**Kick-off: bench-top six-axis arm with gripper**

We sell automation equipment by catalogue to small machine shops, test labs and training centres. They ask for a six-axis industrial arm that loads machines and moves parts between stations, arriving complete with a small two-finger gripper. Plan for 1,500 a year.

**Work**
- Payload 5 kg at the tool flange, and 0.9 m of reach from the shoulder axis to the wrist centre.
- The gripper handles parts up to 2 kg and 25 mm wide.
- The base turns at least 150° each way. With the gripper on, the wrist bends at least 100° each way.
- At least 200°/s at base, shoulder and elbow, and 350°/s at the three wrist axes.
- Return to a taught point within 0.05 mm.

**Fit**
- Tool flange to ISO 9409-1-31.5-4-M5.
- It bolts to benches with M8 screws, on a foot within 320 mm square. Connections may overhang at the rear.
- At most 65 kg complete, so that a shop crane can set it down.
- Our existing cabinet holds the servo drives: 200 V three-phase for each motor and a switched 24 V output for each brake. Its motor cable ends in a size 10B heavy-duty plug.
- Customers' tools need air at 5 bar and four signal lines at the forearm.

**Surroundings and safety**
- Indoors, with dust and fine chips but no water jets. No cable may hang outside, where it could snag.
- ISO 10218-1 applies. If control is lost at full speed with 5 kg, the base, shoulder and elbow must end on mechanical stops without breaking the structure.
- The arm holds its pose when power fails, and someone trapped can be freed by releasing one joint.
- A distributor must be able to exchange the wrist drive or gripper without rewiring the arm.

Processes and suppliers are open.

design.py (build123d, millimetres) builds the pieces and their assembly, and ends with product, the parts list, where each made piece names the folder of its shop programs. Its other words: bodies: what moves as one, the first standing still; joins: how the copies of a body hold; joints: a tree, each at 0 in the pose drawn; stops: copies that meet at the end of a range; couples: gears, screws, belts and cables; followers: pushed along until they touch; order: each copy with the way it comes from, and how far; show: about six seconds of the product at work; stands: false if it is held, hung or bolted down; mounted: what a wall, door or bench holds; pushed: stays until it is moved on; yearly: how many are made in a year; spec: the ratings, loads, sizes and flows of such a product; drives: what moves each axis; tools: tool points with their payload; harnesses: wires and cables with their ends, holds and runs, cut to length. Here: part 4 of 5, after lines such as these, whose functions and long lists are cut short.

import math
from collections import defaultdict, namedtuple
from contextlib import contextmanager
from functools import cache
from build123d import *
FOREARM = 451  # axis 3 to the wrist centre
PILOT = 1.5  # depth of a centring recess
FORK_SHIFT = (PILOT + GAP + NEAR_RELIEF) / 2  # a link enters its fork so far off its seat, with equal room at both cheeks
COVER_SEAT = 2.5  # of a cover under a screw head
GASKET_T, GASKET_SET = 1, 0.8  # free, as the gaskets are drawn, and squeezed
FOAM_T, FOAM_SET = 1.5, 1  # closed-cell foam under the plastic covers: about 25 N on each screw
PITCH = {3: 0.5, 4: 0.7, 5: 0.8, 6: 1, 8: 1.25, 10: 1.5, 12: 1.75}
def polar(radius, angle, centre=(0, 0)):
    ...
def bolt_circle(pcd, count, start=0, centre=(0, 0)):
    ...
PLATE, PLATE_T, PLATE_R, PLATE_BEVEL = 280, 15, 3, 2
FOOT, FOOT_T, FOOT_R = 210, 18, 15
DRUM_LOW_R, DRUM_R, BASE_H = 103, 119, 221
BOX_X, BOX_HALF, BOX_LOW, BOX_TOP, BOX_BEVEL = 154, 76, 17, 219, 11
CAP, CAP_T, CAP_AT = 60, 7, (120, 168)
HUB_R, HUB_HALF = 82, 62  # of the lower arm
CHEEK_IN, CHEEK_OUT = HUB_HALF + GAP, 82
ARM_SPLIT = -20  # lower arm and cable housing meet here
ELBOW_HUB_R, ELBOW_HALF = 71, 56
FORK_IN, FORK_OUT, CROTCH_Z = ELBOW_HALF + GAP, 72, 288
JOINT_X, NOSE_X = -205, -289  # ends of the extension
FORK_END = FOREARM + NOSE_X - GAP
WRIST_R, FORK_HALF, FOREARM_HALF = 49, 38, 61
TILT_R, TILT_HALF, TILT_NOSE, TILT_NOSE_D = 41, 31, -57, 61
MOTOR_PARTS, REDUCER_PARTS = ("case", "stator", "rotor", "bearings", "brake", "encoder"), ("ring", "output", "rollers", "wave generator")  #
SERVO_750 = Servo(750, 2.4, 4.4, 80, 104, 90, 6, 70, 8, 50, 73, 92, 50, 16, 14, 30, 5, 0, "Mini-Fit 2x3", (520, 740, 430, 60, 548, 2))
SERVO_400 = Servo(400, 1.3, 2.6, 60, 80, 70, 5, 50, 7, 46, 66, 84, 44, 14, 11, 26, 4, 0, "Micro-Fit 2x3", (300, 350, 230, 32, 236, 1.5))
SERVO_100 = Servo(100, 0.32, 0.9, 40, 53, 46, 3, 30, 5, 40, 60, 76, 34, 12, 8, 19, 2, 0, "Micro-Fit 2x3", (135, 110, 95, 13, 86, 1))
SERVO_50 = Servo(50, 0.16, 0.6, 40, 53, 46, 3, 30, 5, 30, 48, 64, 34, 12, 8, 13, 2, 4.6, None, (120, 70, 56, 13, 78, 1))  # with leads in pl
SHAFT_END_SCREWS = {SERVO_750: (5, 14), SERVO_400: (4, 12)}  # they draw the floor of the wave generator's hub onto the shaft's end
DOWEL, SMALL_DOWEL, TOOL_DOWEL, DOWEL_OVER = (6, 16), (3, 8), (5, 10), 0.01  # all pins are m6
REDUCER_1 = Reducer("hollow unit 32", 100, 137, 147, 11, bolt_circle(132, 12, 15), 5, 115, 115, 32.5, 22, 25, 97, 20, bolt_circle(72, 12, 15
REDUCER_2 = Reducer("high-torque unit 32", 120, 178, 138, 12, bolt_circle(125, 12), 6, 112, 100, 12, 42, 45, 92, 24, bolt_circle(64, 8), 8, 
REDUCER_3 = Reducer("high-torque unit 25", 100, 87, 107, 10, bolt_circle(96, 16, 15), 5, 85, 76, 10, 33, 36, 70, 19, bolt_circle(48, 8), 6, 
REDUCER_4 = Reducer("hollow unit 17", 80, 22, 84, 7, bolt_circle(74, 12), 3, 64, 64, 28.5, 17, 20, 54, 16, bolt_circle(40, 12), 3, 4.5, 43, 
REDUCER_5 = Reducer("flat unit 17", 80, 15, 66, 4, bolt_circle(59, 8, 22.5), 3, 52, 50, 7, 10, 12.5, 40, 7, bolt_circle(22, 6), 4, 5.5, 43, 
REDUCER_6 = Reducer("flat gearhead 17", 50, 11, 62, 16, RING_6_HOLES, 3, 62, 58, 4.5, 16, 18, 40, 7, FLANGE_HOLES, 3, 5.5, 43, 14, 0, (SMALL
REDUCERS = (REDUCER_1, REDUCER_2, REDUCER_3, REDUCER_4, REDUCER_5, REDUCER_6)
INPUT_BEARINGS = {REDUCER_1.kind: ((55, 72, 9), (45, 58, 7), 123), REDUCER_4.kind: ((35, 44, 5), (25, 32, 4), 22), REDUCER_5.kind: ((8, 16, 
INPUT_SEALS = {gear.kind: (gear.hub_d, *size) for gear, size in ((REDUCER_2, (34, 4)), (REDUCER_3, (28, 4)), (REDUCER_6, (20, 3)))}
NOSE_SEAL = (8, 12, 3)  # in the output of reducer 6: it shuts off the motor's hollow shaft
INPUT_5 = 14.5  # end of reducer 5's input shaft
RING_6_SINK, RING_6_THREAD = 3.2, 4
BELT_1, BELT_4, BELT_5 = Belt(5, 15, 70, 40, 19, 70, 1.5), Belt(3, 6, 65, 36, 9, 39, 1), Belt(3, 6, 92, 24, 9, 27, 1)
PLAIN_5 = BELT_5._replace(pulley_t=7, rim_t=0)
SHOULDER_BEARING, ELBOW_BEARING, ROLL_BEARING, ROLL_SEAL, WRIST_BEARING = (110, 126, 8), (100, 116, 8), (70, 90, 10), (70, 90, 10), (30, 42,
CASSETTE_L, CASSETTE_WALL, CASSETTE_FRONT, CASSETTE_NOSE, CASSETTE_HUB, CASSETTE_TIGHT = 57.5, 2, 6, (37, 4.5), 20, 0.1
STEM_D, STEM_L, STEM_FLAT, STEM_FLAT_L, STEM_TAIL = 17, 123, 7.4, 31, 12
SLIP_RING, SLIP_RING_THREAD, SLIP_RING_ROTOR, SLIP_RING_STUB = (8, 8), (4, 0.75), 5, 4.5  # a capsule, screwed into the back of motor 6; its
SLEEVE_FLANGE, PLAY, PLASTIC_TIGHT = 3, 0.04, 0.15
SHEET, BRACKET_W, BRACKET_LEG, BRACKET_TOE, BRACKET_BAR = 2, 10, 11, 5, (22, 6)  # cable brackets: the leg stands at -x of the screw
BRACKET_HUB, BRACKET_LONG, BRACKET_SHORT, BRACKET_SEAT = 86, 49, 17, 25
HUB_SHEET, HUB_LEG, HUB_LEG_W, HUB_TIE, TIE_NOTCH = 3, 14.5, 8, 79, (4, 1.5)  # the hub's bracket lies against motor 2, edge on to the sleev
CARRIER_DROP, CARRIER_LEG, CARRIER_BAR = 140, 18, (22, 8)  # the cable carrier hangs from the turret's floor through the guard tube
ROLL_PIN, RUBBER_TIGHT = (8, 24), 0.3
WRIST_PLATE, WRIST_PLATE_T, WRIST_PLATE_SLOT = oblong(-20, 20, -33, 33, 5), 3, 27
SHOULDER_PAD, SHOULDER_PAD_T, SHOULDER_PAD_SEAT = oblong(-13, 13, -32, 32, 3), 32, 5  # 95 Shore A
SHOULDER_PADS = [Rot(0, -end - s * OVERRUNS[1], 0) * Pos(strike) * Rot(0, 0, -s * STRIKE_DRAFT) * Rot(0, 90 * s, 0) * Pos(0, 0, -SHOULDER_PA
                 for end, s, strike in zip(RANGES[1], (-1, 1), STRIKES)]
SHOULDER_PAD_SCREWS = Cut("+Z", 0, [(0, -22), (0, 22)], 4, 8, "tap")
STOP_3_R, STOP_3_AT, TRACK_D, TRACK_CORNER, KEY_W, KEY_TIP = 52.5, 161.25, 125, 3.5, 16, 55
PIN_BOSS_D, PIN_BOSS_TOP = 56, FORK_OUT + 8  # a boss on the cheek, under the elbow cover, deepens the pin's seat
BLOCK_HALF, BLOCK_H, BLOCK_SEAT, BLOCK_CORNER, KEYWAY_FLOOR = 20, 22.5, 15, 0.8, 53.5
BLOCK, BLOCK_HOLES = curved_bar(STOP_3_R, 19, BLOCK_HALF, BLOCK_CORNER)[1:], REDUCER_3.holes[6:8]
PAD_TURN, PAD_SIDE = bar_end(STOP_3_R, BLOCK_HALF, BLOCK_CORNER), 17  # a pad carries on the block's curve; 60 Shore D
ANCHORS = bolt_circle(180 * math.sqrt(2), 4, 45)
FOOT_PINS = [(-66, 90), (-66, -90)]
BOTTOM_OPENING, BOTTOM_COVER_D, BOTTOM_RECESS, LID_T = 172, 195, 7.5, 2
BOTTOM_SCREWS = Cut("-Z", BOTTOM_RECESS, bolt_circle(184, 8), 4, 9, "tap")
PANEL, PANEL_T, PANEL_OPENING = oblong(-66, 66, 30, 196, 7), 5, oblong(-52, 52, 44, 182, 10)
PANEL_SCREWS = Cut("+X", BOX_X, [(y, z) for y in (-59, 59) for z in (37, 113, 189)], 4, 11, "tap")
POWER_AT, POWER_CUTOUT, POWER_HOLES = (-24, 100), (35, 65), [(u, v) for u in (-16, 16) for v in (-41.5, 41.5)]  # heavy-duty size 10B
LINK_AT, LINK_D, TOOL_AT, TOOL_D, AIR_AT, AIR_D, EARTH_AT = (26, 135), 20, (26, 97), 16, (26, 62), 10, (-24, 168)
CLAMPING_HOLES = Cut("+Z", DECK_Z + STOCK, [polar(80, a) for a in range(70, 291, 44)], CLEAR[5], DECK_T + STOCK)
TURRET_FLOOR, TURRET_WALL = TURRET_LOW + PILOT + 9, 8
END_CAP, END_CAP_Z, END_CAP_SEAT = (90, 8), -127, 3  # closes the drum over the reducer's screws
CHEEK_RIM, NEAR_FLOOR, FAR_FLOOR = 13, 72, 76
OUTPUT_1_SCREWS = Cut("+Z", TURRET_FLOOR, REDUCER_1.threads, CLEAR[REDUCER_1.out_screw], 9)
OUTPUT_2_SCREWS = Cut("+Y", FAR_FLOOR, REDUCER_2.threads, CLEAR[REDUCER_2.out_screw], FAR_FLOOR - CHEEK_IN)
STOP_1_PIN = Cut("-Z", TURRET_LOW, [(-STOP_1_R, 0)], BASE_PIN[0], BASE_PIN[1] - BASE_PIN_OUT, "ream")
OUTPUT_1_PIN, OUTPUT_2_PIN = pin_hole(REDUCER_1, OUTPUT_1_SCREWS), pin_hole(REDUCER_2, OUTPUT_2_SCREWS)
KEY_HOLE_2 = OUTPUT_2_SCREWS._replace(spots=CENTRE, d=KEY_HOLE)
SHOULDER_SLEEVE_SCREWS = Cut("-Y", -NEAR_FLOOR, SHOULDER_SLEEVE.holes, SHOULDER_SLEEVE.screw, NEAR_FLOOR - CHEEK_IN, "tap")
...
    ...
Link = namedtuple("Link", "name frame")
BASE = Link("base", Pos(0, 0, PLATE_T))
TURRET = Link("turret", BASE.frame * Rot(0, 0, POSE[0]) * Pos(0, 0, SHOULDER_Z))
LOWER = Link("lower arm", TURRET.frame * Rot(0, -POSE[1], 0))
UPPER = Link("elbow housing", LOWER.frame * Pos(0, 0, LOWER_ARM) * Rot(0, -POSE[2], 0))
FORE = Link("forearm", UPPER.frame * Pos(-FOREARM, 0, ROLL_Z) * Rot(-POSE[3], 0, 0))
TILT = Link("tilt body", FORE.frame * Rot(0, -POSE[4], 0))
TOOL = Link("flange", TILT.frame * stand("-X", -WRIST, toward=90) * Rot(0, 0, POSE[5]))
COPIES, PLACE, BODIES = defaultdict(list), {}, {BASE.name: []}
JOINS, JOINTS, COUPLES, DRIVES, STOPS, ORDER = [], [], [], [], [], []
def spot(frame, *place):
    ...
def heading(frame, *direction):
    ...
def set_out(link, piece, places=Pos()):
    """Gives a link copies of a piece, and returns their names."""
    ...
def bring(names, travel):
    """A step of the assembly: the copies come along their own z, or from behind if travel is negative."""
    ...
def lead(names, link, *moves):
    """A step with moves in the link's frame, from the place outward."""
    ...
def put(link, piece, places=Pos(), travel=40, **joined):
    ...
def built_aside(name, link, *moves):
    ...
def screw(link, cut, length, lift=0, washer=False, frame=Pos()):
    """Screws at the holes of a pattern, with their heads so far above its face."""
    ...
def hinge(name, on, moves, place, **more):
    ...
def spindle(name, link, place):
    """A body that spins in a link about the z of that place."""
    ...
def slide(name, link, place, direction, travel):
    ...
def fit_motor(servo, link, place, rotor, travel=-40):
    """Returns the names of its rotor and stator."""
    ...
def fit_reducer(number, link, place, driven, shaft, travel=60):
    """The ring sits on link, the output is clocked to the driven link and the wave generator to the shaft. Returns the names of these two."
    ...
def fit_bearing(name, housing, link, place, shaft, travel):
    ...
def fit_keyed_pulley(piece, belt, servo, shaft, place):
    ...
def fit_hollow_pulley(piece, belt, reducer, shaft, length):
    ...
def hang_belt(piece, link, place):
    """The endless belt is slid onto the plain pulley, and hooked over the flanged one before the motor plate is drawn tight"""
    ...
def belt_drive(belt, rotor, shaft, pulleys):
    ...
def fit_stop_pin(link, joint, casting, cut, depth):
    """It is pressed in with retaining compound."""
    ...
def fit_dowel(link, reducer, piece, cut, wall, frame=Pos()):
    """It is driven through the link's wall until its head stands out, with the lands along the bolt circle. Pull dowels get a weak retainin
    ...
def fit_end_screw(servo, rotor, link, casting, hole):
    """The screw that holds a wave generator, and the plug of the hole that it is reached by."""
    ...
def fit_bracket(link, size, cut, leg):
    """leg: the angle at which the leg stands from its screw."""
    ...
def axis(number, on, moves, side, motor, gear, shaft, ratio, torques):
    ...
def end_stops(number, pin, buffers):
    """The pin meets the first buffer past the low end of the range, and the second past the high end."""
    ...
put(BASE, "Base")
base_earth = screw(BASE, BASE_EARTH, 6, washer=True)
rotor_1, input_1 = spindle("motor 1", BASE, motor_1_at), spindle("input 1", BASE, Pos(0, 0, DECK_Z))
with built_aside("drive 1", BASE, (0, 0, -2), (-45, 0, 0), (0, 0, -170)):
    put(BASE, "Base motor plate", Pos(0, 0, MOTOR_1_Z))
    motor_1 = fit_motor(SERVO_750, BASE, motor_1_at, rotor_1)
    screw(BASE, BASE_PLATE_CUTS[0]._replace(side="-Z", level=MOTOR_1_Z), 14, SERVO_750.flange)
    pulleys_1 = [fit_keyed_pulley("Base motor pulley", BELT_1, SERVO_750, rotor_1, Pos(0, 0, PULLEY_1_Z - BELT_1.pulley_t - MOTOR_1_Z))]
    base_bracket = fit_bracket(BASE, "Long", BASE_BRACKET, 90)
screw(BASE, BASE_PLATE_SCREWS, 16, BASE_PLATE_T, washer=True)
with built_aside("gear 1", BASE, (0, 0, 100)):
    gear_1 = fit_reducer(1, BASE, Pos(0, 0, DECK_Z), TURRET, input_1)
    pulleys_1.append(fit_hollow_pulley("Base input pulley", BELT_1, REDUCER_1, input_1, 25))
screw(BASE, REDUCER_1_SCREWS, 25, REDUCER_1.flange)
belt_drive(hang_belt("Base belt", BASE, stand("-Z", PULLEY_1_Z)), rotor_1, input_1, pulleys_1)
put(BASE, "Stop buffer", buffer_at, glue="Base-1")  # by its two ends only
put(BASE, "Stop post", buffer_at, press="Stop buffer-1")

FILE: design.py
put(BASE, "Deck plug", mouths(CLAMPING_HOLES, -DECK_PLUG[1]), press="Base-1")
put(BASE, "Base wiper", Pos(0, 0, BASE_H), glue="Base-1")
with built_aside("turret", TURRET, (0, 0, 60)):
    put(TURRET, "Turret")
    fit_stop_pin(TURRET, "Base", "Turret-1", STOP_1_PIN, STOP_1_PIN.depth)
fit_dowel(TURRET, REDUCER_1, "Turret-1", OUTPUT_1_PIN, OUTPUT_1_PIN.depth)
screw(TURRET, OUTPUT_1_SCREWS, 16, washer=True)
put(TURRET, "Base guard tube", stand("-Z", TURRET_FLOOR), -160, press="Turret-1")
lead(set_out(TURRET, "Cable carrier", stand("+Z", TURRET_FLOOR, CARRIER_SCREW.spots[0], -90)), TURRET, (0, 17.5, 0), (0, 0, -CARRIER_DROP - 120))
screw(TURRET, CARRIER_SCREW, 10, HUB_SHEET)
floor_bracket = fit_bracket(TURRET, "Short", FLOOR_BRACKET, -90)
axis(1, BASE, TURRET, "+Z", motor_1, gear_1, input_1, -REDUCER_1.ratio, (137, 300))
end_stops(1, "Base stop pin-1", 2 * ["Stop post-1"])

# ---------------------------------------------------------------- Axis 2: the reducer's ring and the motor ride in the lower arm
motor_2_at = stand("+Y", MOTOR_2_Y, toward=MOTOR_2_TURN - 90)
rotor_2 = spindle("motor 2", LOWER, motor_2_at)
with built_aside("lower arm", LOWER, (0, -FORK_SHIFT, 0), (0, 0, 200)):
    put(LOWER, "Lower arm")
    gear_2 = fit_reducer(2, LOWER, stand("+Y", REDUCER_2_Y), TURRET, rotor_2)
    screw(LOWER, REDUCER_2_SCREWS, 25, REDUCER_2.flange)
    put(LOWER, "Shoulder wiper", stand("+Y", HUB_HALF), glue="Lower arm-1")
    put(LOWER, "Dowel", [stand("-Y", ARM_SPLIT + DOWEL[1] / 2, p) for p in ARM_PINS], press="Lower arm-1")
    lead(set_out(LOWER, "Cable housing"), LOWER, (0, -80, 0))
    screw(LOWER, NEAR_ARM_SCREWS, 35)
    screw(LOWER, FAR_ARM_SCREWS, 70)
    fit_bearing("Shoulder bearing", "Cable housing-1", LOWER, stand("+Y", -HUB_HALF), TURRET, -20)
fit_dowel(TURRET, REDUCER_2, "Turret-1", OUTPUT_2_PIN, OUTPUT_2_PIN.depth - PILOT)
screw(TURRET, OUTPUT_2_SCREWS, 25, washer=True)
motor_2 = fit_motor(SERVO_750, LOWER, motor_2_at, rotor_2, -130)
screw(LOWER, MOTOR_2_SCREWS, 14, SERVO_750.flange)
fit_end_screw(SERVO_750, rotor_2, TURRET, "Turret-1", KEY_HOLE_2)
hub_bracket = fit_bracket(LOWER, "Hub", HUB_BRACKET, MOTOR_2_TURN + 90)
put(TURRET, "Shoulder sleeve", stand("+Y", -NEAR_FLOOR), -50)
screw(TURRET, SHOULDER_SLEEVE_SCREWS, 10, SLEEVE_FLANGE)
cheek_bracket = fit_bracket(TURRET, "Short", CHEEK_BRACKET, 180)
turret_earth = screw(TURRET, TURRET_EARTH, 6, washer=True)
axis(2, TURRET, LOWER, "-Y", motor_2, gear_2, rotor_2, -REDUCER_2.ratio, (178, 450))

# ---------------------------------------------------------------- Axis 3: the same, in the elbow housing
motor_3_at = stand("+Y", MOTOR_3_Y, toward=MOTOR_3_TURN)
rotor_3 = spindle("motor 3", UPPER, motor_3_at)
with built_aside("elbow", LOWER, (0, -FORK_SHIFT, 0), (0, 0, 170)):
    put(UPPER, "Elbow housing")
    gear_3 = fit_reducer(3, UPPER, stand("+Y", REDUCER_3_Y, toward=7.5), LOWER, rotor_3)
    screw(UPPER, REDUCER_3_SCREWS._replace(spots=[p for p in REDUCER_3.holes if p not in BLOCK_HOLES]), 20, REDUCER_3.flange)
    block_at = stand("+Y", REDUCER_3_Y + REDUCER_3.flange, toward=STOP_3_AT + 90)
    with built_aside("elbow stop block", UPPER, (0, 40, 0)):
        put(UPPER, "Elbow stop block", block_at)
        for end in (Pos(0, 0, BLOCK_H - PAD_SIDE), Pos(0, 0, BLOCK_H) * Rot(0, 180, 0)):
            put(UPPER, "Stop pad", block_at * end * Rot(0, 0, PAD_TURN), glue="Elbow stop block-1")
    screw(UPPER, REDUCER_3_SCREWS._replace(spots=BLOCK_HOLES), 35, REDUCER_3.flange + BLOCK_SEAT)
    put(UPPER, "Elbow wiper", stand("+Y", ELBOW_HALF), glue="Elbow housing-1")
    web_bracket = fit_bracket(UPPER, "Long", WEB_BRACKET, MOTOR_3_TURN - 90)
    fit_bearing("Elbow bearing", "Elbow housing-1", UPPER, stand("+Y", -ELBOW_HALF), LOWER, -20)
fit_dowel(LOWER, REDUCER_3, "Lower arm-1", OUTPUT_3_PIN, OUTPUT_3_PIN.depth - PILOT)
screw(LOWER, OUTPUT_3_SCREWS, 20, washer=True)
put(LOWER, "Elbow stop pin", stand("-Y", PIN_BOSS_TOP, STOP_3_PIN.spots[0]), -50, press="Lower arm-1")
motor_3 = fit_motor(SERVO_400, UPPER, motor_3_at, rotor_3, -120)
screw(UPPER, MOTOR_3_SCREWS, 14, SERVO_400.flange)
fit_end_screw(SERVO_400, rotor_3, LOWER, "Lower arm-1", KEY_HOLE_3)
put(LOWER, "Elbow sleeve", stand("+Y", -NEAR_ELBOW_FLOOR, ELBOW[0]), -40)
screw(LOWER, ELBOW_SLEEVE_SCREWS, 10, SLEEVE_FLANGE)
elbow_bracket = fit_bracket(LOWER, "Short", ELBOW_BRACKET, 0)
arm_earth = screw(LOWER, ARM_EARTH, 6, washer=True)
axis(3, LOWER, UPPER, "-Y", motor_3, gear_3, rotor_3, -REDUCER_3.ratio, (87, 180))
end_stops(3, "Elbow stop pin-1", COPIES["Stop pad"])

# ---------------------------------------------------------------- Board and cell
put(LOWER, "Standoff", mouths(BOARD_SCREWS))
board = put(LOWER, "Feedback board", stand("-Y", -NEAR_ELBOW_FLOOR - BOARD_STAND, BOARD_AT))
screw(LOWER, BOARD_SCREWS, 5, BOARD_STAND + BOARD_T)
with built_aside("cell", LOWER, (0, -30, 0)):
    put(LOWER, "Cell clip", mouths(CELL_SCREW))
    cell = put(LOWER, "Backup cell", Pos(CELL_AT[0], -NEAR_ELBOW_FLOOR - clip_radius(CELL_D), CELL_AT[1]), clamp="Cell clip-1")
screw(LOWER, CELL_SCREW, 10, 2 * CLIP_T, washer=True)

# ---------------------------------------------------------------- Axis 4
roll_bracket = fit_bracket(UPPER, "Long", ROLL_BRACKET, 90)
housing_earth = screw(UPPER, HOUSING_EARTH, 6, washer=True)
gear_4_at, motor_4_at = stand("-X", JOINT_X, ROLL[0]), stand("-X", MOTOR_4_X, (0, MOTOR_4_Z), 180)
input_4, rotor_4 = spindle("input 4", UPPER, gear_4_at), spindle("motor 4", UPPER, motor_4_at * Rot(0, 0, 180 / BELT_4.pulley_teeth))
with built_aside("gear 4", UPPER, (-70, 0, 0)):
    gear_4 = fit_reducer(4, UPPER, gear_4_at, FORE, input_4)
    pulleys_4 = [fit_hollow_pulley("Roll input pulley", BELT_4, REDUCER_4, input_4, 16)]
screw(UPPER, REDUCER_4_SCREWS, 16, REDUCER_4.flange)
shaft_at = stand("-X", FOREARM + OUTPUT_4_X)
put(FORE, "Roll shaft", shaft_at, 90)
fit_dowel(FORE, REDUCER_4, "Roll shaft-1", OUTPUT_4_PIN, SHAFT_FLOOR, shaft_at)
screw(FORE, OUTPUT_4_SCREWS, 10, frame=shaft_at)
drag = Link("drag ring", FORE.frame * shaft_at * Pos(0, 0, SHAFT_COLLAR[1]))
hinge(drag.name, FORE, drag, shaft_at, range=[-DRAG_TRAVEL, DRAG_TRAVEL])
drag_pair = [put(drag, "Drag ring", travel=70), put(FORE, "Drag pin", shaft_at * mouths(DRAG_PIN, -10)[0], 15, press="Roll shaft-1", glue="Roll shaft-1")]
with built_aside("extension", UPPER, (-110, 0, 0)):
    put(UPPER, "Extension")
    fit_stop_pin(UPPER, "Roll", "Extension-1", STOP_4_PIN, ROLL_PIN[1] + 3)
    lead(set_out(UPPER, "Roll stop buffer", stand("+X", ROLL_BUFFER_X, ROLL[0], 180)), UPPER, (0, 0, 20), (70, 0, 0))
    JOINS.append(["Roll stop buffer-1", "Roll stop pin-1", "press"])
    fit_bearing("Roll bearing", "Extension-1", UPPER, stand("-X", NOSE_X + NOSE_BORE, ROLL[0]), FORE, 30)
    put(UPPER, "Roll seal", stand("+X", NOSE_X + WIPER_SEAT.depth, ROLL[0]), -20, press="Extension-1")
screw(UPPER, EXTENSION_SCREWS, 20)
put(UPPER, "Hole plug", mouths(NOSE_HOLES, -WIPER_SEAT.depth - HOLE_PLUG[1]), press="Extension-1")
put(UPPER, "Roll wiper", mouths(WIPER_SEAT, -WIPER_SEAT.depth), glue="Extension-1")
cassette_at = stand("-X", OUTPUT_4_X - SHAFT_L + CASSETTE_L, ROLL[0])
bring(set_out(UPPER, "Cassette hub", cassette_at) + set_out(FORE, "Cassette case", shaft_at * Pos(0, 0, SHAFT_L - CASSETTE_L)), STEM_L + SHAFT_L)
JOINS.append(["Cassette case-1", "Roll shaft-1", "press"])
roll_belt = hang_belt("Roll belt", UPPER, stand("+X", PULLEY_4_X, ROLL[0], 90))  # over the stem, while its tail is still free
lead(set_out(UPPER, "Stem clip", stand("-Z", STEM_CLIP.level + 2 * CLIP_T, STEM_CLIP.spots[0], 90)), UPPER, (12, 0, 0), (0, 0, 90))
JOINS.append(["Cassette hub-1", "Stem clip-1", "clamp"])
stem_screw = screw(UPPER, STEM_CLIP, 10, 2 * CLIP_T, washer=True)
wrist_motor_screws = WRIST_PLATE_CUTS[0]._replace(side="-Z", level=0)
with built_aside("drive 4", UPPER, (1, 0, 0), (0, 0, 80)):
    put(UPPER, "Wrist motor plate", motor_4_at * Rot(0, 0, 90))
    motor_4 = fit_motor(SERVO_100, UPPER, motor_4_at, rotor_4)
    screw(UPPER, wrist_motor_screws, 8, SERVO_100.flange, frame=motor_4_at)
    pulleys_4.insert(0, fit_keyed_pulley("Roll motor pulley", BELT_4, SERVO_100, rotor_4, Pos(0, 0, PULLEY_REACH - BELT_4.pulley_t)))
screw(UPPER, EAR_SCREWS, 12, WRIST_PLATE_T, washer=True)
belt_drive(roll_belt, rotor_4, input_4, pulleys_4)
with built_aside("fork", FORE, (-40, 0, 0)):
    put(FORE, "Forearm fork")
    put(FORE, "Wiper plate", stand("+X", FORK_END), glue="Forearm fork-1")
screw(FORE, FORK_SCREWS, 20)
put(FORE, "Hole plug", mouths(KEY_HOLES._replace(level=KEY_BOSS_X)), 30, press="Forearm fork-1")
axis(4, UPPER, FORE, "-X", motor_4, gear_4, input_4, -REDUCER_4.ratio, (16, 43))

# ---------------------------------------------------------------- Axis 5
fork_bracket = fit_bracket(FORE, "Long", FORK_BRACKET, 90)
lead(set_out(FORE, "Air fitting", stand("+Z", OUTLET_Z + AIR_PORT.depth, AIR_PORT.spots[0])), FORE, (0, 0, 12), (0, -80, 0))
put(FORE, "Air plug", mouths(AIR_PORT))  # until a tool takes air
fork_earth = screw(FORE, FORK_EARTH, 6, washer=True)
user_socket = put(FORE, "User socket", mouths(USER_HOLE))
button_at = mouths(BUTTON_HOLE)[0]
bring(set_out(FORE, "Button body", button_at) + set_out(slide("brake release", FORE, button_at, (0, 0, -1), [0, BUTTON_STROKE]), "Button knob"), 30)
gear_5_at, motor_5_at = stand("-Y", REDUCER_5_Y), stand("+Y", FORK_HALF, (MOTOR_5_X, 0))
input_5, rotor_5 = spindle("input 5", FORE, gear_5_at), spindle("motor 5", FORE, motor_5_at)
with built_aside("tilt body", FORE, (-110, 0, 0)):
    put(TILT, "Tilt body")
    tilt_earth = screw(TILT, TILT_EARTH, 6, washer=True)
    fit_bearing("Wrist bearing", "Tilt body-1", TILT, stand("+Y", -TILT_HALF), FORE, -20)
gear_5 = fit_reducer(5, FORE, gear_5_at, TILT, input_5, -30)
screw(FORE, REDUCER_5_SCREWS, 10, REDUCER_5.flange)
fit_dowel(TILT, REDUCER_5, "Tilt body-1", OUTPUT_5_PIN, OUTPUT_5_PIN.depth)
screw(TILT, OUTPUT_5_SCREWS, 10)
pulleys_5 = [fit_keyed_pulley("Wrist input pulley", PLAIN_5, SERVO_100, input_5, stand("-Z", PLAIN_5.pulley_t - INPUT_5, toward=180))]
put(FORE, "Wrist sleeve", stand("+Y", -FORK_HALF), -30)
screw(FORE, WRIST_SLEEVE_SCREWS, 8, SLEEVE_FLANGE)
with built_aside("drive 5", FORE, (0, 100, 0)):
    put(FORE, "Wrist motor plate", motor_5_at)
    motor_5 = fit_motor(SERVO_100, FORE, motor_5_at, rotor_5)
    screw(FORE, wrist_motor_screws, 8, SERVO_100.flange, frame=motor_5_at)
    pulleys_5.insert(0, fit_keyed_pulley("Wrist pulley", BELT_5, SERVO_100, rotor_5, Pos(0, 0, PULLEY_5_REACH - BELT_5.pulley_t)))
screw(FORE, PLATE_5_SCREWS, 12, WRIST_PLATE_T, washer=True)
belt_drive(hang_belt("Wrist belt", FORE, stand("-Y", FORK_HALF + PULLEY_5_REACH)), rotor_5, input_5, pulleys_5)
wrist_bracket = fit_bracket(FORE, "Short", WRIST_BRACKET, 90)
axis(5, FORE, TILT, "-Y", motor_5, gear_5, input_5, -REDUCER_5.ratio, (15, 30))

# ---------------------------------------------------------------- Axis 6
motor_6_at = stand("-X", MOTOR_6_X, toward=180)
rotor_6 = spindle("motor 6", TILT, motor_6_at)
with built_aside("drive 6", TILT, (-100, 0, 0)):
    gear_6 = fit_reducer(6, TILT, stand("-X", TILT_NOSE), TOOL, rotor_6)
    motor_6 = fit_motor(SERVO_50, TILT, motor_6_at, rotor_6)
    JOINS.append([motor_6[0], gear_6[0], "glue"])  # keyed, and bonded on the hollow shaft with its floor against the shaft's end
    screw(TILT, wrist_motor_screws, 8, SERVO_50.flange, frame=motor_6_at)
    slip_ring_at = motor_6_at * stand("-Z", -SERVO_50.length)
    bring(set_out(TILT, "Slip ring case", slip_ring_at) + set_out(TOOL, "Slip ring rotor", TOOL.frame.inverse() * TILT.frame * slip_ring_at), 20)
screw(TILT, REDUCER_6_SCREWS, 25, REDUCER_6.back + REDUCER_6.top - RING_6_SINK)
flange_at = Pos(0, 0, -FLANGE_T)
with built_aside("tool flange", TOOL, (0, 0, 40)):  # its dowels are pressed on the bench, to spare the reducer's bearing
    put(TOOL, "Tool flange", flange_at)
    put(TOOL, "Tool dowel", Pos(*TOOL_PIN.spots[0], -TOOL_DOWEL[1] / 2), press="Tool flange-1")
    fit_dowel(TOOL, REDUCER_6, "Tool flange-1", OUTPUT_6_PIN, FLANGE_T, flange_at)
screw(TOOL, FLANGE_SCREWS, 8, frame=flange_at)
put(TOOL, "Wrist guard tube", stand("-Z", -FLANGE_RECESS[1]), -100, glue="Tool flange-1", press="Slip ring rotor-1")
axis(6, TILT, TOOL, "+Z", motor_6, gear_6, rotor_6, -REDUCER_6.ratio, (5.4, 16))

# ---------------------------------------------------------------- Connector panel
put(BASE, "Panel gasket", stand("+X", BOX_X))
panel_at = stand("+X", BOX_X + GASKET_SET)

with built_aside("panel", BASE, (40, 0, 0)):
    put(BASE, "Connector panel", panel_at)
    power_socket = put(BASE, "Power socket", panel_at * Pos(*POWER_AT, PANEL_T))
    screw(BASE, PANEL_CUTS[0], 8, POWER_HOUSING[0], frame=panel_at)
    for socket, nut, at in (("Signal socket", "Socket nut", LINK_AT), ("Tool socket", "Tool socket nut", TOOL_AT)):
        put(BASE, socket, panel_at * Pos(*at, PANEL_T))
        put(BASE, nut, panel_at * stand("-Z", 0, at))
    air_bulkhead = put(BASE, "Air bulkhead", panel_at * Pos(*AIR_AT, PANEL_T))
    put(BASE, "Bulkhead nut", panel_at * stand("-Z", 0, AIR_AT))
    panel_earth = screw(BASE, PANEL_CUTS[1]._replace(side="-Z", level=0), 6, washer=True, frame=panel_at)
screw(BASE, PANEL_SCREWS, 12, GASKET_SET + PANEL_T)

# ---------------------------------------------------------------- Gripper
put(TOOL, "Gripper adapter")
screw(TOOL, ADAPTER_SCREWS, 10)
gripper_at = Pos(0, 0, ADAPTER_T)
pinion = spindle("gripper pinion", TOOL, gripper_at)
jaws = [slide(name, TOOL, gripper_at * Rot(0, 0, turn) * Pos(JAW_AT, 0, 0), (1, 0, 0), [-FINGER_GAP / 2, JAW_OPEN]) for name, turn in (("grip", 0), ("second jaw", 180))]
bring(set_out(TOOL, "Gripper body", gripper_at) + set_out(pinion, "Gripper pinion") + [set_out(jaw, "Gripper jaw")[0] for jaw in jaws], 30)
rack_ratio = -math.degrees(2 / PINION_D)
COUPLES += [{"follows": pinion.name, "drive": "grip", "ratio": rack_ratio, "between": ["Gripper pinion-1", "Gripper jaw-1"], "unit": True},
            {"follows": "second jaw", "drive": pinion.name, "ratio": 1 / rack_ratio, "between": ["Gripper jaw-2", "Gripper pinion-1"], "unit": True}]
# On its rubber pads this gripper carries parts of 2 kg, with a factor of 2 against slipping; the 5 kg are the flange's.
DRIVES.append({"joint": "grip", "by": ["Gripper body-1", "Gripper pinion-1"], "rated": 70, "peak": 140, "speed": 60, "brake": True})
screw(TOOL, GRIPPER_SCREWS, 10, GRIPPER_FOOT[2])
with built_aside("shroud", TOOL, (0, 0, 80)):
    put(TOOL, "Shroud", gripper_at)
    put(TOOL, "Shroud limiter", [gripper_at * seat for seat in mouths(SHROUD_THREADS)], 10, press="Shroud-1")
screw(TOOL, SHROUD_THREADS, 8, COVER_SEAT, frame=gripper_at)
for jaw, piece in zip(jaws, ("White finger", "Metal finger")):
    with built_aside(piece.lower(), jaw, (0, 0, 40)):
        name = put(jaw, piece, Pos(0, 0, JAW_TOP))
        put(jaw, "Finger pad", [Pos(0, 0, JAW_TOP) * seat for seat in mouths(PAD_SEATS, -PAD_SEATS.depth)], 10, press=name)
    screw(jaw, JAW_THREADS, 12, FINGER_SEAT)

# ---------------------------------------------------------------- Covers, and the plate
lead(set_out(TURRET, "End cap", Pos(0, 0, END_CAP_Z)), TURRET, (0, 0, 30), (250, 0, 0))
JOINS.append(["End cap-1", "Turret-1", "press"])
for seat in SHOULDER_PADS:
    lead(set_out(TURRET, "Shoulder stop pad", seat), TURRET, (0, 0, 4), (math.copysign(120, seat.position.X), 0, 0))
    screw(TURRET, SHOULDER_PAD_SCREWS, 12, SHOULDER_PAD_SEAT, washer=True, frame=seat)
end_stops(2, "Lower arm-1", COPIES["Shoulder stop pad"])
for link, face, gasket, covers, cuts in (
        (TURRET, CHEEK_OUT, "Shoulder gasket", (("Shoulder cover", Rot(0, 0, 180)), ("Shoulder cover", Pos())), SHOULDER_COVER_SCREWS),
        (LOWER, FORK_OUT, "Elbow gasket", (("Near elbow cover", Pos()), ("Far elbow cover", Pos())), ELBOW_COVER_SCREWS)):
    for s, (cover, place), cut in zip((-1, 1), covers, cuts):
        put(link, gasket, stand("-Y", s * face + GASKET_T * (s > 0)), -50 * s)
        lead(set_out(link, cover, place), link, (0, 50 * s, 0))
        screw(link, cut, 10, GASKET_SET + COVER_SEAT)
for s, side, place, cut in zip((-1, 1), ("near", "far"), (Rot(180, 0, 0), Pos()), FOREARM_COVER_SCREWS):
    put(FORE, "Forearm gasket", stand("-Y", s * FORK_HALF + FOAM_T * (s > 0)), -50 * s)
    with built_aside(f"{side} forearm cover", FORE, (0, 50 * s, 0)):
        cover = put(FORE, "Forearm cover", place)
        put(FORE, "Cover limiter", mouths(cut), -10, press=cover)
    screw(FORE, cut, 8, LIMITERS["Cover limiter"])
put(UPPER, "Top gasket", travel=70)
put(UPPER, "Top cover", travel=70)
for cut in TOP_COVER_SCREWS:
    screw(UPPER, cut, 16, TOP_SEAT + TOP_SPOT)
put(TURRET, "Calibration plate", mouths(MARK_PLUG))
screw(TURRET, MARK_SCREWS, 8, MARK_T)
screw(TURRET, MARK_PLUG, 10, MARK_T)
put(BASE, "Service cap", stand("-Y", -BOX_HALF, CAP_AT), press="Base-1")
put(BASE, "Bottom gasket", stand("-Z", BOTTOM_RECESS))
put(BASE, "Bottom cover", stand("-Z", BOTTOM_RECESS - GASKET_SET))
screw(BASE, BOTTOM_SCREWS, 10, GASKET_SET + LID_T)
with built_aside("plate", BASE, (0, 0, -40)):
    put(BASE, "Mounting plate", Pos(0, 0, -PLATE_T))
    put(BASE, "Dowel", [Pos(*p, -DOWEL[1] / 2) for p in FOOT_PINS], press="Mounting plate-1")
for x, y in ANCHORS:
    for piece, z in (("Washer M12", FOOT_T), ("Screw M12x35", FOOT_T + WASHERS[12][2])):
        lead(set_out(BASE, piece, Pos(x, y, z)), BASE, (0, 0, 40), (x, y, 0))


# ---------------------------------------------------------------- Wiring
# Rails, all fused in the controller's cabinet, whose stop circuit cuts the drives and so lets the brakes close:
#   200 V, three phases a motor, by the power socket: 4.4 A to motors 1 and 2, 2.6 A to motor 3, 0.9 A to motors 4 and 5, 0.6 A to motor 6
#   24 V 0.4 A or less to each brake, on a pair of its own from its own output of the controller; the arm holds no other supply for the brakes
#   earth: the power socket's leading contact to a stud in the base, and a wire of its own from that socket to the panel, to each motor and to a stud in each link
#   24 V 0.2 A to the feedback board, by the signal socket, beside the board's RS-485 link
#   two dry contacts of the button on the forearm, by the signal socket, to two safety inputs. They only ask: the controller opens the one brake
#   that is chosen on the pendant, in service mode and while the enabling switch is held
#   5 V 0.4 A and the cell's 3.6 V from the board to the six encoders, each with a twisted RS-485 pair and a drain wire of its own
#   24 V 0.5 A and two command lines to the gripper, and four user lines to the forearm, by the tool socket; air at 5 bar to the forearm's port
# The signals run in harnesses of their own, fine PTFE wires under a copper braid that their drain wires earth, beside those of the motors.
# The cassette carries all that crosses axis 4, and the slip ring the gripper's lines over axis 6. On axis 1 the harnesses hang in a loop round the axis.
LINK_NETS, CELL_NETS = ("+24V", "GND", "LINK_A", "LINK_B", "SCREEN"), ("CELL", "GND")
GRIPPER_NETS, USER_NETS = ("TOOL_24V", "TOOL_0V", "TOOL_OPEN", "TOOL_SHUT"), ("USER_1", "USER_2", "USER_3", "USER_4", "USER_SCREEN")
BUTTON_NETS = ("RELEASE_TEST_A", "RELEASE_A", "RELEASE_TEST_B", "RELEASE_B")
CORE_COLOURS = ("red", "black", "blue", "white", "orange")
MOTORS = ((SERVO_750, 1, "AWG20"), (SERVO_750, 2, "AWG20"), (SERVO_400, 1, "AWG22"), (SERVO_100, 1, "AWG26"), (SERVO_100, 2, "AWG26"), (SERVO_50, 1, "AWG26"))
ENDS, HOLDS, WIRES, CABLES = {}, {}, [], []


def encoder_nets(motor):
    return "+5V", "GND", f"ENC{motor}_A", f"ENC{motor}_B", "VBAT", "SCREEN"


def wire_end(name, copy, by, place, **more):
    """place lies in the copy: z is the way out, x the row of pins."""
    frame = PLACE[copy] * place
    ENDS[name] = {"on": copy, "by": by, "at": spot(frame, 0, 0, 0), "out": heading(frame, 0, 0, 1), "row": heading(frame, 1, 0, 0), **more}


def socket_end(name, copy, by, contacts):
    """The wires end in the contacts of a socket in the panel."""
    wire_end(name, copy, by, stand("-Z", -SOCKET_BACK), pins={str(pin): spot(PLACE[copy], *at, -SOCKET_BACK) for pin, at in contacts})


def earth_end(name, stud_screw, angle, **more):
    """A ring under a screw, on a face that is masked from the paint."""
    wire_end(name, stud_screw, "ring M4", Plane((0, 0, -WASHERS[4][2]), (0, 0, 1), (*polar(1, angle), 0)).location, **more)


def tie_to(name, copy, at, along):
    HOLDS[name] = {"tie": copy, "at": spot(PLACE[copy], *at), "along": heading(PLACE[copy], *way(along))}


def tie(name, bracket, off, height, arm=0):
    """The bundle lies so far from the middle of the bracket's sheet. It is tied along the leg, or along one arm of the cross bar."""
    tie_to(name, bracket, (SHEET / 2 - BRACKET_LEG + off, arm * (BRACKET_W + BRACKET_BAR[0]) / 4, height), "Y" if arm else "Z")


def via(link, *places):
    return [spot(link.frame, *place) for place in places]


def wires(start, end, cores, first=1, last=1):
    """cores: net, size, colour and amps, on pins that follow each other."""
    WIRES.extend([net, f"{start}.{first + k}", f"{end}.{last + k}", f"{size} PTFE flex {colour}", amps] for k, (net, size, colour, amps) in enumerate(cores))


def paired(start, end, nets, amps, first=1, last=1):
    """Signal wires, twisted two by two. The last is the drain wire of their screen."""
    colours = (*CORE_COLOURS[:len(nets) - 1], "grey")
    wires(start, end, [(net, "AWG28", colour, 0 if "SCREEN" in net else amps) for net, colour in zip(nets, colours)], first, last)


def screened(*runs):
    """Runs under a screen of tinned copper braid."""
    return [{"via": run, "cover": "grey braid"} for run in runs]


def sleeved(*run):
    """A run in a plastic braid, against chafing."""
    return {"via": list(run), "cover": "braid"}


def earth(size):
    return [("PE", size, "green-yellow", 0)]


def motor_cores(number):
    servo, _, size = MOTORS[number - 1]
    phases = [(f"{phase}{number}", size, colour, servo.amps) for phase, colour in zip("UVW", ("brown", "black", "grey"))]
    return phases + earth(size) + [(f"BRAKE{number}", "AWG26", "violet", 0.4), (f"BRAKE{number}_0V", "AWG26", "blue", 0.4)]


def harness(name, after, runs):
    """It takes the ends, holds, wires and cables that its runs reach."""
    named = {stop for run in runs for stop in (run["via"] if isinstance(run, dict) else run) if isinstance(stop, str)}
    return {"name": name, "after": after, "ends": {k: v for k, v in ENDS.items() if k in named}, "holds": {k: v for k, v in HOLDS.items() if k in named}, "runs": runs,
            "wires": [wire for wire in WIRES if wire[1].split(".")[0] in named], "cables": [cable for cable in CABLES if cable["from"] in named]}


socket_end("power", power_socket, "ferrule", [*enumerate(POWER_CONTACTS, 1), ("PE", POWER_EARTH)])
socket_end("link", "Signal socket-1", "solder", enumerate(bolt_circle(LINK_D / 2, LINK_POLES), 1))
socket_end("signals", "Tool socket-1", "solder", enumerate(bolt_circle(TOOL_D / 2, TOOL_POLES), 1))
wire_end("air_in", air_bulkhead, "fitting", stand("-Z", -SOCKET_BACK))
for name, stud_screw, angle in (("base_earth", base_earth, -90), ("panel_earth", panel_earth, 90), ("turret_earth", turret_earth, 90), ("arm_earth", arm_earth, 250),
                                ("housing_earth", housing_earth, -100), ("fork_earth", fork_earth, 0)):
    earth_end(name, stud_screw, angle)
earth_end("tilt_earth", tilt_earth, 135, after="Wrist sleeve-1")  # through the open nose, before drive 6
for name, plug in (("board_link", "J1"), ("board_arm", "J2"), ("board_wrist", "J3"), ("board_cell", "J4")):
    ENDS[name] = {"board": board, "ref": plug}
wire_end("cell", cell, "lead", stand("-Z", -CELL_L / 2), pitch=3)
for copy, sockets in (("Cassette hub-1", stem_sockets()), ("Cassette case-1", case_sockets())):
    for name, socket in sockets.items():
        wire_end(name, copy, *socket)
wire_end("stem_air", "Cassette hub-1", "fitting", stand("-Z", -STEM_L))
wire_end("fork_air", "Cassette case-1", "fitting", stand("+Z", CASSETTE_L + CASSETTE_NOSE[1]))
wire_end("air_out", "Air fitting-1", "fitting", stand("+Z", FITTING_H))
wire_end("user", user_socket, "lead", stand("-Z", -USER_BACK), pitch=1)
wire_end("button", "Button body-1", "solder", stand("-Z", -BUTTON_BACK), pitch=2.5)
wire_end("brushes", "Slip ring case-1", "lead", stand("+X", SLIP_RING[0] / 2, (0, SLIP_RING[1] - 3)), pitch=0.8)
wire_end("rings", "Slip ring rotor-1", "lead", stand("-Z", -SLIP_RING_THREAD[0] - SLIP_RING_STUB), pitch=0.7)
wire_end("gripper", "Gripper body-1", GRIPPER_PLUG, stand("-Z", 0), fitted_in_place=True)
for name, s in (("motor6", -1), ("encoder6", 1)):
    wire_end(name, "Motor 50 case-1", "lead", stand("+X", SERVO_50.flat, (s * TIE_LUG[2] / 2, MOTOR_LEAD - SERVO_50.length)), pitch=0.3)
for k, (servo, case, _) in enumerate(MOTORS[:5], 1):
    for name, socket in zip(("motor", "encoder"), motor_sockets(servo)):
        wire_end(f"{name}{k}", f"Motor {servo.watts} case-{case}", *socket, **({"after": f"@drive {k}"} if k > 3 else {}))

GRIPPER_CORES = [(net, "AWG28", colour, amps) for net, colour, amps in zip(GRIPPER_NETS, CORE_COLOURS, (0.5, 0.5, 0.05, 0.05))]
BUTTON_CORES = [(net, "AWG28", colour, 0.01) for net, colour in zip(BUTTON_NETS, CORE_COLOURS)]
for k, (power, first, signal, last) in enumerate([(f"motor{k}", 1, f"encoder{k}", 1) for k in range(1, 5)] + [("stem_power", pin, "stem_signals", pin) for pin in (1, 7)]):
    wires("power", power, motor_cores(k + 1), 1 + 6 * k, first)
    paired("board_arm" if k < 3 else "board_wrist", signal, encoder_nets(k + 1), 0.06, 1 + 6 * (k % 3), last)
WIRES.append(["PE", "power.PE", "base_earth.1", "AWG16 PTFE green-yellow", 0])
for pin, (end, size, last) in enumerate((("turret_earth", "AWG20", 1), ("arm_earth", "AWG20", 1), ("housing_earth", "AWG20", 1),
                                         ("stem_power", "AWG18", 13), ("stem_power", "AWG18", 14), ("panel_earth", "AWG20", 1)), 37):
    wires("power", end, earth(size), pin, last)
paired("link", "board_link", LINK_NETS, 0.2)
paired("signals", "stem_signals", USER_NETS, 0.3, 1, 13)
wires("signals", "stem_signals", GRIPPER_CORES, 6, 18)
wires("link", "stem_signals", BUTTON_CORES, 6, 22)
wires("board_cell", "cell", [(net, "AWG28", colour, 0.01) for net, colour in zip(CELL_NETS, CORE_COLOURS)])
wires("fork_power", "motor5", motor_cores(5))
wires("fork_power", "fork_earth", earth("AWG20"), 7)
paired("fork_signals", "encoder5", encoder_nets(5), 0.06)
paired("fork_signals", "user", USER_NETS, 0.3, 7)
wires("fork_signals", "button", BUTTON_CORES, 12)
wires("wrist_power", "motor6", motor_cores(6))
wires("wrist_power", "tilt_earth", earth("AWG20"), 7)
paired("wrist_signals", "encoder6", encoder_nets(6), 0.06)
wires("wrist_signals", "brushes", GRIPPER_CORES, 7)
wires("rings", "gripper", GRIPPER_CORES)
CABLES += [{"kind": "PU hose", "d": HOSE_D, "from": start, "to": end} for start, end in (("air_in", "stem_air"), ("fork_air", "air_out"))]

LONG_BAR, SHORT_BAR = (height - BRACKET_BAR[1] / 2 for height in (BRACKET_LONG, BRACKET_SHORT))
CARRIER_ARM = (-CARRIER_BAR[1], -(BRACKET_W + CARRIER_BAR[0]) / 4)
tie("box", base_bracket, 6.3, LONG_BAR - 1, -1)
tie("box_signals", base_bracket, 1.5, BRACKET_LONG + 3.5, -1)
tie_to("carrier", "Cable carrier-1", (*CARRIER_ARM, 5.3 - CARRIER_DROP), "Y")
tie_to("carrier_signals", "Cable carrier-1", (*CARRIER_ARM, -3.3 - CARRIER_DROP - HUB_SHEET), "Y")
tie_to("floor", floor_bracket, (-BRACKET_LEG - 5, -4.5, SHORT_BAR - 6), "Z")
tie_to("floor_signals", floor_bracket, (-BRACKET_LEG - 3.5, 4.5, SHORT_BAR - 6), "Z")
tie("cheek", cheek_bracket, 5.8, SHORT_BAR, -1)
tie("cheek_signals", cheek_bracket, -4.3, SHORT_BAR, 1)
tie_to("hub", hub_bracket, (HUB_SHEET - HUB_LEG + 5, 0, HUB_TIE), "Z")
tie_to("hub_signals", hub_bracket, (-HUB_LEG - 3.5, -1, HUB_TIE), "Z")
tie("arm", elbow_bracket, 5.3, SHORT_BAR, 1)
tie("arm_signals", elbow_bracket, -4.7, SHORT_BAR, 1)
tie_to("web", web_bracket, (SHEET - BRACKET_LEG + 4.3, 0, LONG_BAR - 6), "Z")
tie_to("web_signals", web_bracket, (-BRACKET_LEG - 3.7, 3, LONG_BAR - 6), "Z")
tie("housing", roll_bracket, 5, LONG_BAR, 1)
tie("housing_signals", roll_bracket, -4.4, LONG_BAR, 1)
tie("fork", fork_bracket, 2.8, LONG_BAR + 2, -1)
tie("fork_screen", fork_bracket, 3.2, LONG_BAR - 2, -1)
tie("wrist", wrist_bracket, -2.8, SHORT_BAR + 1.5, 1)
tie("wrist_screen", wrist_bracket, -3.2, SHORT_BAR - 2.5, 1)
for name, s in (("tilt", -1), ("tilt_screen", 1)):
    tie_to(name, "Motor 50 case-1", (SERVO_50.flat + TIE_LUG[0] - 1, s * TIE_LUG[2] / 2, MOTOR_LEAD - SERVO_50.length), "X")
HOLDS["branch"] = {"at": spot(LOWER.frame, 14, -74, 295), "along": heading(LOWER.frame, -0.7, 0, 1)}
HOLDS["branch_signals"] = {"at": spot(LOWER.frame, 24, -74, 301), "along": heading(LOWER.frame, -0.5, 0, 1)}
BASE_LOOP = [(60, -52, 72), (0, -56, 56), (-52, -12, 52), (-28, 36, 62), (16, 22, 76), (20, -12, 90)]  # once round axis 1: it winds and unwinds, and hardly twists

ARM_POWER = [
    ["power", 90, *via(BASE, (124, -44, 88)), "box"],
    ["air_in", 125, *via(BASE, (131, 8, 62), (130, -30, 72)), "box"],
    ["base_earth", 140, *via(BASE, (138, 5, 148), (128, -35, 135), (125, -48, 100)), "box"],
    ["panel_earth", 135, *via(BASE, (135, -35, 140), (125, -48, 100)), "box"],
    ["box", 78, *via(BASE, (72, -48, 70), (68, -40, 48)), "motor1"],
    sleeved("box", 372, *via(BASE, *BASE_LOOP), "carrier"),
    ["carrier", 177, *via(TURRET, (-20, -8, -293), (-12, 4, -276), (-4, 7, -255), (2, 8, -210)), "floor"],
    ["floor", 146, *via(TURRET, (6, -8, -138), (8, -52, -138), (10, -78, -118)), "cheek"],
    ["cheek", 90, *via(TURRET, (6, -80, -64), (-24, -78, -64)), "turret_earth"],
    ["cheek", 150, *via(TURRET, (12, -98, -35)), *via(LOWER, (8, -101, 10), (10, -94, 36)), "hub"],  # bends over the end of motor 2
    ["hub", 80, *via(LOWER, (22, -64, 40), (33, -72, 27), (38, -82, 8)), "motor2"],
    sleeved("hub", 345, *via(LOWER, (12, -45, 44), (25, -22, 44), (30, -14, 72), (25, -20, 130), (21, -30, 235), (21, -56, 277)), "branch"),
    ["branch", 37, "arm_earth"],
    ["branch", 62, *via(LOWER, (-12, -80, 316)), "arm"],
    ["arm", 190, *via(LOWER, (-16, -84, 410)), *via(UPPER, (-8, -84, 5), (-29, -64, 25)), "web"],  # bends over the end of motor 3
    ["web", 80, *via(UPPER, (-35, -27, 18), (-36, -40, 10), (-33, -62, 13)), "motor3"],
    ["web", 84, *via(UPPER, (-42, -6, 32)), "housing"],
    ["housing", 84, *via(UPPER, (-66, -12, 55), (-76, -30, 75)), "motor4"],
    ["housing", 86, *via(UPPER, (-68, -14, 33), (-67, -38, 9)), "housing_earth"],
    ["housing", 82, *via(UPPER, (-110, -20, 42), (-131, -29, 42)), "stem_power"],
    ["housing", 33, "stem_air"]]
ARM_SIGNALS = screened(
    ["link", 150, *via(BASE, (126, 5, 125), (122, -30, 84)), "box_signals"],
    ["signals", 130, *via(BASE, (126, 8, 90), (124, -30, 78)), "box_signals"],
    ["box_signals", 75, *via(BASE, (84, -46, 66), (81, -38, 48)), "encoder1"],
    ["box_signals", 395, *via(BASE, *((x, y, z - 12) for x, y, z in BASE_LOOP)), "carrier_signals"],
    ["carrier_signals", 196, *via(TURRET, (-16, -8, -313), (-6, 1, -309), (3, 0, -290), (4, -2, -260), (-2, -2, -220), (-7, 4, -190)), "floor_signals"],
    ["floor_signals", 160, *via(TURRET, (-4, -8, -138), (-3, -52, -138), (0, -78, -118)), "cheek_signals"],
    ["cheek_signals", 140, *via(TURRET, (0, -98, -35)), *via(LOWER, (-3, -101, 10), (-2, -94, 38)), "hub_signals"],
    ["hub_signals", 120, *via(LOWER, (0, -86, 36), (14, -78, 30), (34, -77, 14), (44, -80, -8)), "encoder2"],
    ["hub_signals", 325, *via(LOWER, (-2, -45, 48), (10, -34, 72), (30, -32, 130), (34, -32, 235), (33, -56, 277)), "branch_signals"],
    ["branch_signals", 32, "board_link"],
    ["branch_signals", 40, "board_arm"],
    ["branch_signals", 37, "board_wrist"],
    ["branch_signals", 60, *via(LOWER, (0, -81, 320)), "arm_signals"],
    ["arm_signals", 190, *via(LOWER, (-4, -84, 410)), *via(UPPER, (3, -84, 8), (-20, -64, 31)), "web_signals"],
    ["web_signals", 86, *via(UPPER, (-14, -22, 36), (-4, -36, 37), (-14, -60, 32)), "encoder3"],
    ["web_signals", 85, *via(UPPER, (-32, -12, 46), (-56, -1, 48)), "housing_signals"],
    ["housing_signals", 95, *via(UPPER, (-62, -4, 60), (-70, -30, 82)), "encoder4"],
    ["housing_signals", 105, *via(UPPER, (-99, 12, 52), (-108, 28, 57), (-131, 37, 50)), "stem_signals"])
WRIST_LOOP = [(30, -52, 18), (0, -52, 27), (-22, -52, 8), (-4, -43, -3)]  # into axis 5
WRIST_POWER = [
    ["wrist_power", 34, "fork"],
    ["fork", 75, *via(FORE, (114, -27, 23), (100, -46, 14)), "wrist"],
    ["wrist", 160, *via(FORE, *((x, y - 2, z) for x, y, z in WRIST_LOOP)), "tilt"],
    ["tilt", 7, "motor6"],
    ["tilt", 30, "tilt_earth"]]
WRIST_SIGNALS = [
    *screened(["wrist_signals", 30, "fork_screen"],
              ["fork_screen", 75, *via(FORE, (110, -23, 25), (98, -42, 15)), "wrist_screen"],
              ["wrist_screen", 170, *via(FORE, *((x, y + 2, z) for x, y, z in WRIST_LOOP)), "tilt_screen"],
              ["tilt_screen", 7, "encoder6"]),
    ["tilt_screen", 22, "brushes"]]
HARNESSES = [
    harness("Forearm air", "Button body-1", [["fork_air", 45, "air_out"]]),
    harness("Forearm signals", "Button body-1", [*screened(["fork_signals", 52, "encoder5"], ["fork_signals", 65, *via(FORE, (122, -10, -24)), "user"]),
                                                 ["fork_signals", 85, *via(FORE, (138, 14, 0), (144, 14, 26)), "button"]]),
    harness("Forearm power", "Button body-1", [["fork_power", 55, "motor5"], ["fork_power", 130, *via(FORE, (128, 6, 30), (112, -16, 36), (100, -42, 27)), "fork_earth"]]),
    harness("Wrist", "Wrist guard tube-1", WRIST_POWER),
    harness("Wrist signals", "Wrist guard tube-1", WRIST_SIGNALS),
    harness("Gripper", "Wrist guard tube-1", [["rings", 124, *via(TOOL, (0, 0, -5), *((*polar(5, 90 * k), k - 1.5) for k in range(5))), "gripper"]]),  # its slack lies coiled in the adapter
    harness("Arm", stem_screw, ARM_POWER),
    harness("Arm signals", stem_screw, ARM_SIGNALS),
    harness("Cell", "Panel gasket-1", [["board_cell", 45, *via(LOWER, (-26, -70, 356)), "cell"]])]


# ---------------------------------------------------------------- Parts list
MADE = {
    ("aluminium A356", "white paint"): ["Base", "Turret", "Lower arm", "Cable housing", "Elbow housing", "Extension", "Forearm fork", "Tilt body"],
    ("aluminium A380", "white paint"): ["Shoulder cover", "Far elbow cover", "Near elbow cover", "Top cover"],
    ("PC-ABS", "white plastic"): ["Forearm cover", "Shroud"],
    ("TPE", "black plastic"): ["Service cap"],
    ("aluminium 6061-T6", "aluminium"): ["Mounting plate", "Metal finger", "Gripper adapter"],
    ("acetal (POM)", "white plastic"): ["White finger", "Base guard tube"],
    ("steel C45", "steel"): ["Shoulder sleeve", "Elbow sleeve", "Wrist sleeve", "Roll shaft", "Tool flange"],
    ("alloy steel 42CrMo4", "blackened steel"): ["Elbow stop block", "Stop post", "Elbow stop pin", "Drag ring"],
    ("stainless steel 304", "stainless steel"): ["Wrist guard tube", "Calibration plate"],
    ("mild steel S235", "zinc steel"): ["Base motor plate", "Wrist motor plate"],
    ("galvanised steel DX51D", "zinc steel"): ["Cable carrier", "Hub cable bracket", "Long cable bracket", "Short cable bracket"],
    ("aluminium 5052-H32", "white paint"): ["Connector panel", "Bottom cover"],
    ("aluminium 5052-H32", "black anodised aluminium"): ["Wiper plate"],
    ("rubber NBR", "grey rubber"): ["Bottom gasket", "Panel gasket", "Shoulder gasket", "Elbow gasket", "Top gasket", "Finger pad"],
    ("foam", "grey rubber"): ["Forearm gasket"],
    ("TPU", "white plastic"): ["Stop buffer", "Shoulder stop pad", "Stop pad", "Roll stop buffer"],
    ("FR4", "green plastic"): ["Feedback board"],
    ("felt", "black felt"): ["Base wiper", "Shoulder wiper", "Elbow wiper", "Roll wiper"],
}
PIECES = {name: {"folder": name.lower().replace(" ", "_"), "material": material, "finish": finish} for (material, finish), names in MADE.items() for name in names}


def thread(d, start, end, male, pitch=None):
    return {"male": male, "d": d, "pitch": pitch or PITCH[d], "from": list(start), "to": list(end)}


def tapped_holes(cut):
    return [thread(cut.d, spot(mouth, 0, 0, 0), spot(mouth, 0, 0, -cut.depth), False) for mouth in mouths(cut)]


def stud(d, length, pitch=None):
    return [thread(d, (0, 0, 0), (0, 0, -length), True, pitch)]


def buy(piece, name, material, finish, grams, threads=None, **more):
    PIECES[piece] = {"bought": name, "material": material, "finish": finish, "grams": round(grams, 1), **({"threads": threads} if threads else {}), **more}


for servo in (SERVO_750, SERVO_400, SERVO_100, SERVO_50):
    unit = f"AC servo motor 200 V {servo.watts} W, {servo.torque} N m, {'hollow ' * bool(servo.bore)}keyed shaft, with 24 V spring brake, its varistor, and absolute encoder"
    holes = {"rotor": servo in SHAFT_END_SCREWS and tapped_holes(shaft_end_thread(servo)),
             "case": servo.bore and [thread(SLIP_RING[0], (0, 0, -servo.length), (0, 0, SLIP_RING_THREAD[0] + 1 - servo.length), False, SLIP_RING_THREAD[1])]}
    looks = (("aluminium", "black paint"), ("copper", "copper"), ("steel", "steel"), ("bearing steel", "steel"), ("steel", "blackened steel"), ("FR4", "green plastic"))
    for part, look, grams in zip(MOTOR_PARTS, looks, servo.grams):
        buy(f"Motor {servo.watts} {part}", unit, *look, grams, holes.get(part))
for number, gear in enumerate(REDUCERS, 1):
    unit, last = f"strain wave reducer, {gear.kind}, {gear.ratio} to 1, {gear.torque} N m, with crossed roller bearing", gear is REDUCER_6
    if gear.kind in INPUT_BEARINGS:
        unit += " and two ball bearings on its input"
        buy(f"Reducer {number} input bearings", unit, "bearing steel", "steel", INPUT_BEARINGS[gear.kind][2])
    if gear.kind in INPUT_SEALS:
        unit += f" and {'two lip seals' if last else 'a lip seal'} on its input"
        for part, (bore, outside, width) in [("input seal", INPUT_SEALS[gear.kind])] + [("nose seal", NOSE_SEAL)] * last:
            buy(f"Reducer {number} {part}", unit, "rubber", "black rubber", 0.0013 * (outside ** 2 - bore ** 2) * width)
    threads = (last and tapped_holes(MOTOR_6_SCREWS), tapped_holes(output_threads(gear)), None, gear.bore and tapped_holes(input_threads(gear)))
    for part, grams, holes in zip(REDUCER_PARTS, gear.grams, threads):
        buy(f"Reducer {number} {part}", unit, "alloy steel", "black paint" if last and part == "ring" else "bright steel", grams, holes)
for joint, belt, grams in (("Base", BELT_1, 18), ("Roll", BELT_4, 3), ("Wrist", BELT_5, 4)):
    unit = f"timing belt HTD {belt.pitch}M, {belt.width} wide, endless, {belt.teeth * belt.pitch} long, {belt.teeth} teeth"
    buy(f"{joint} belt", unit, "rubber", "black rubber", grams, flexible=True)
for piece, belt, bore, servo, grams in (("Base motor pulley", BELT_1, SERVO_750.shaft_d, SERVO_750, 145), ("Base input pulley", BELT_1, REDUCER_1.bore, None, 100),
                                        ("Roll motor pulley", BELT_4, SERVO_100.shaft_d, SERVO_100, 20), ("Roll input pulley", BELT_4, REDUCER_4.bore, None, 14),
                                        ("Wrist pulley", BELT_5, SERVO_100.shaft_d, SERVO_100, 8), ("Wrist input pulley", PLAIN_5, SERVO_100.shaft_d, SERVO_100, 6)):
    unit = f"timing pulley HTD {belt.pitch}M, {belt.pulley_teeth} teeth, {belt.width} mm belt, bore {bore}, {'keyway' if servo else 'six bolt holes'}, {'no' if 'input' in piece else 'two'} flanges"
    buy(piece, unit, "aluminium 6061", "aluminium", grams, servo and tapped_holes(set_screw_hole(belt, servo)))
for joint, size, grams in (("Shoulder", SHOULDER_BEARING, 127), ("Elbow", ELBOW_BEARING, 116), ("Roll", ROLL_BEARING, 135), ("Wrist", WRIST_BEARING, 26)):
    for part, finish, share in (("outer ring", "ground steel", 0.46), ("inner ring", "ground steel", 0.41), ("balls", "brass", 0.13)):
        buy(f"{joint} bearing {part}", "thin section ball bearing {} x {} x {}, sealed".format(*size), "bearing steel", finish, share * grams)
buy("Roll seal", "rotary shaft seal {} x {} x {}, type A, nbr".format(*ROLL_SEAL), "rubber", "black rubber", 55)
unit = "flat cable cassette, 300 degrees each way, 12 lines 250 V 2 A, two earth lines of 1 mm2, 25 screened signal lines, swivel for one 4 mm air line, 10 bar"
buy("Cassette case", unit, "PBT-GF30", "black plastic", 70)
buy("Cassette hub", unit, "PBT-GF30", "black plastic", 45)
unit = "capsule slip ring, 4 rings, 48 V 1 A, with leads"
buy("Slip ring case", unit, "brass", "nickel", 3, stud(SLIP_RING[0], *SLIP_RING_THREAD))
buy("Slip ring rotor", unit, "PA6", "black plastic", 0.5)
buy("End cap", "sealing end cap VK {} x {}, nbr on a steel cup".format(*END_CAP), "rubber", "grey rubber", 38)
unit = "parallel gripper with servo motor 24 V 0.5 A and spring brake, rack and pinion, 140 N, 28 mm stroke"
buy("Gripper body", unit, "aluminium", "dark grey paint", 210, tapped_holes(SHROUD_THREADS))
buy("Gripper pinion", unit, "steel", "steel", 30)
buy("Gripper jaw", unit, "steel", "steel", 28, tapped_holes(JAW_THREADS))
unit = "panel push button M12x1, 24 V 0.1 A, two make contacts, spring return, 8 N"
buy("Button body", unit, "brass", "brass", 34, stud(BUTTON_HOLE.d, BUTTON_BACK, BUTTON_HOLE.fine))
buy("Button knob", unit, "PA6", "black plastic", 1.4)
buy("Power socket", "heavy-duty panel socket, size 10B, crimp insert with 42 contacts and a leading earth contact, 250 V 10 A", "aluminium", "grey paint", 130)
buy("Signal socket", f"round panel socket M{LINK_D}, {LINK_POLES} poles, solder cups", "brass", "nickel", 38, stud(LINK_D, SOCKET_BACK, 1))
buy("Tool socket", f"round panel socket M{TOOL_D}, {TOOL_POLES} poles, solder cups", "brass", "nickel", 24, stud(TOOL_D, SOCKET_BACK, 1))
buy("User socket", "round screw-in socket M10x0.75, with lead, for user signals", "brass", "nickel", 7, stud(USER_HOLE.d, USER_BACK, USER_HOLE.fine))
buy("Air bulkhead", "push-in bulkhead union M10, 4 mm tube, 10 bar", "brass", "nickel", 14, stud(AIR_D, SOCKET_BACK, 1))
buy("Air fitting", "push-in pneumatic fitting M5, 4 mm tube, compact, 10 bar", "brass", "nickel", 4, stud(AIR_PORT.d, FITTING_THREAD))
buy("Air plug", "pneumatic blanking plug M5 with sealing ring, 10 bar", "brass", "nickel", 1.6, stud(AIR_PORT.d, AIR_PLUG_THREAD))
buy("Hole plug", "rubber blanking plug for a 10 mm hole, nbr", "rubber", "grey rubber", 0.8)
buy("Deck plug", "rubber blanking plug for a 5.5 mm hole, nbr", "rubber", "grey rubber", 0.2)
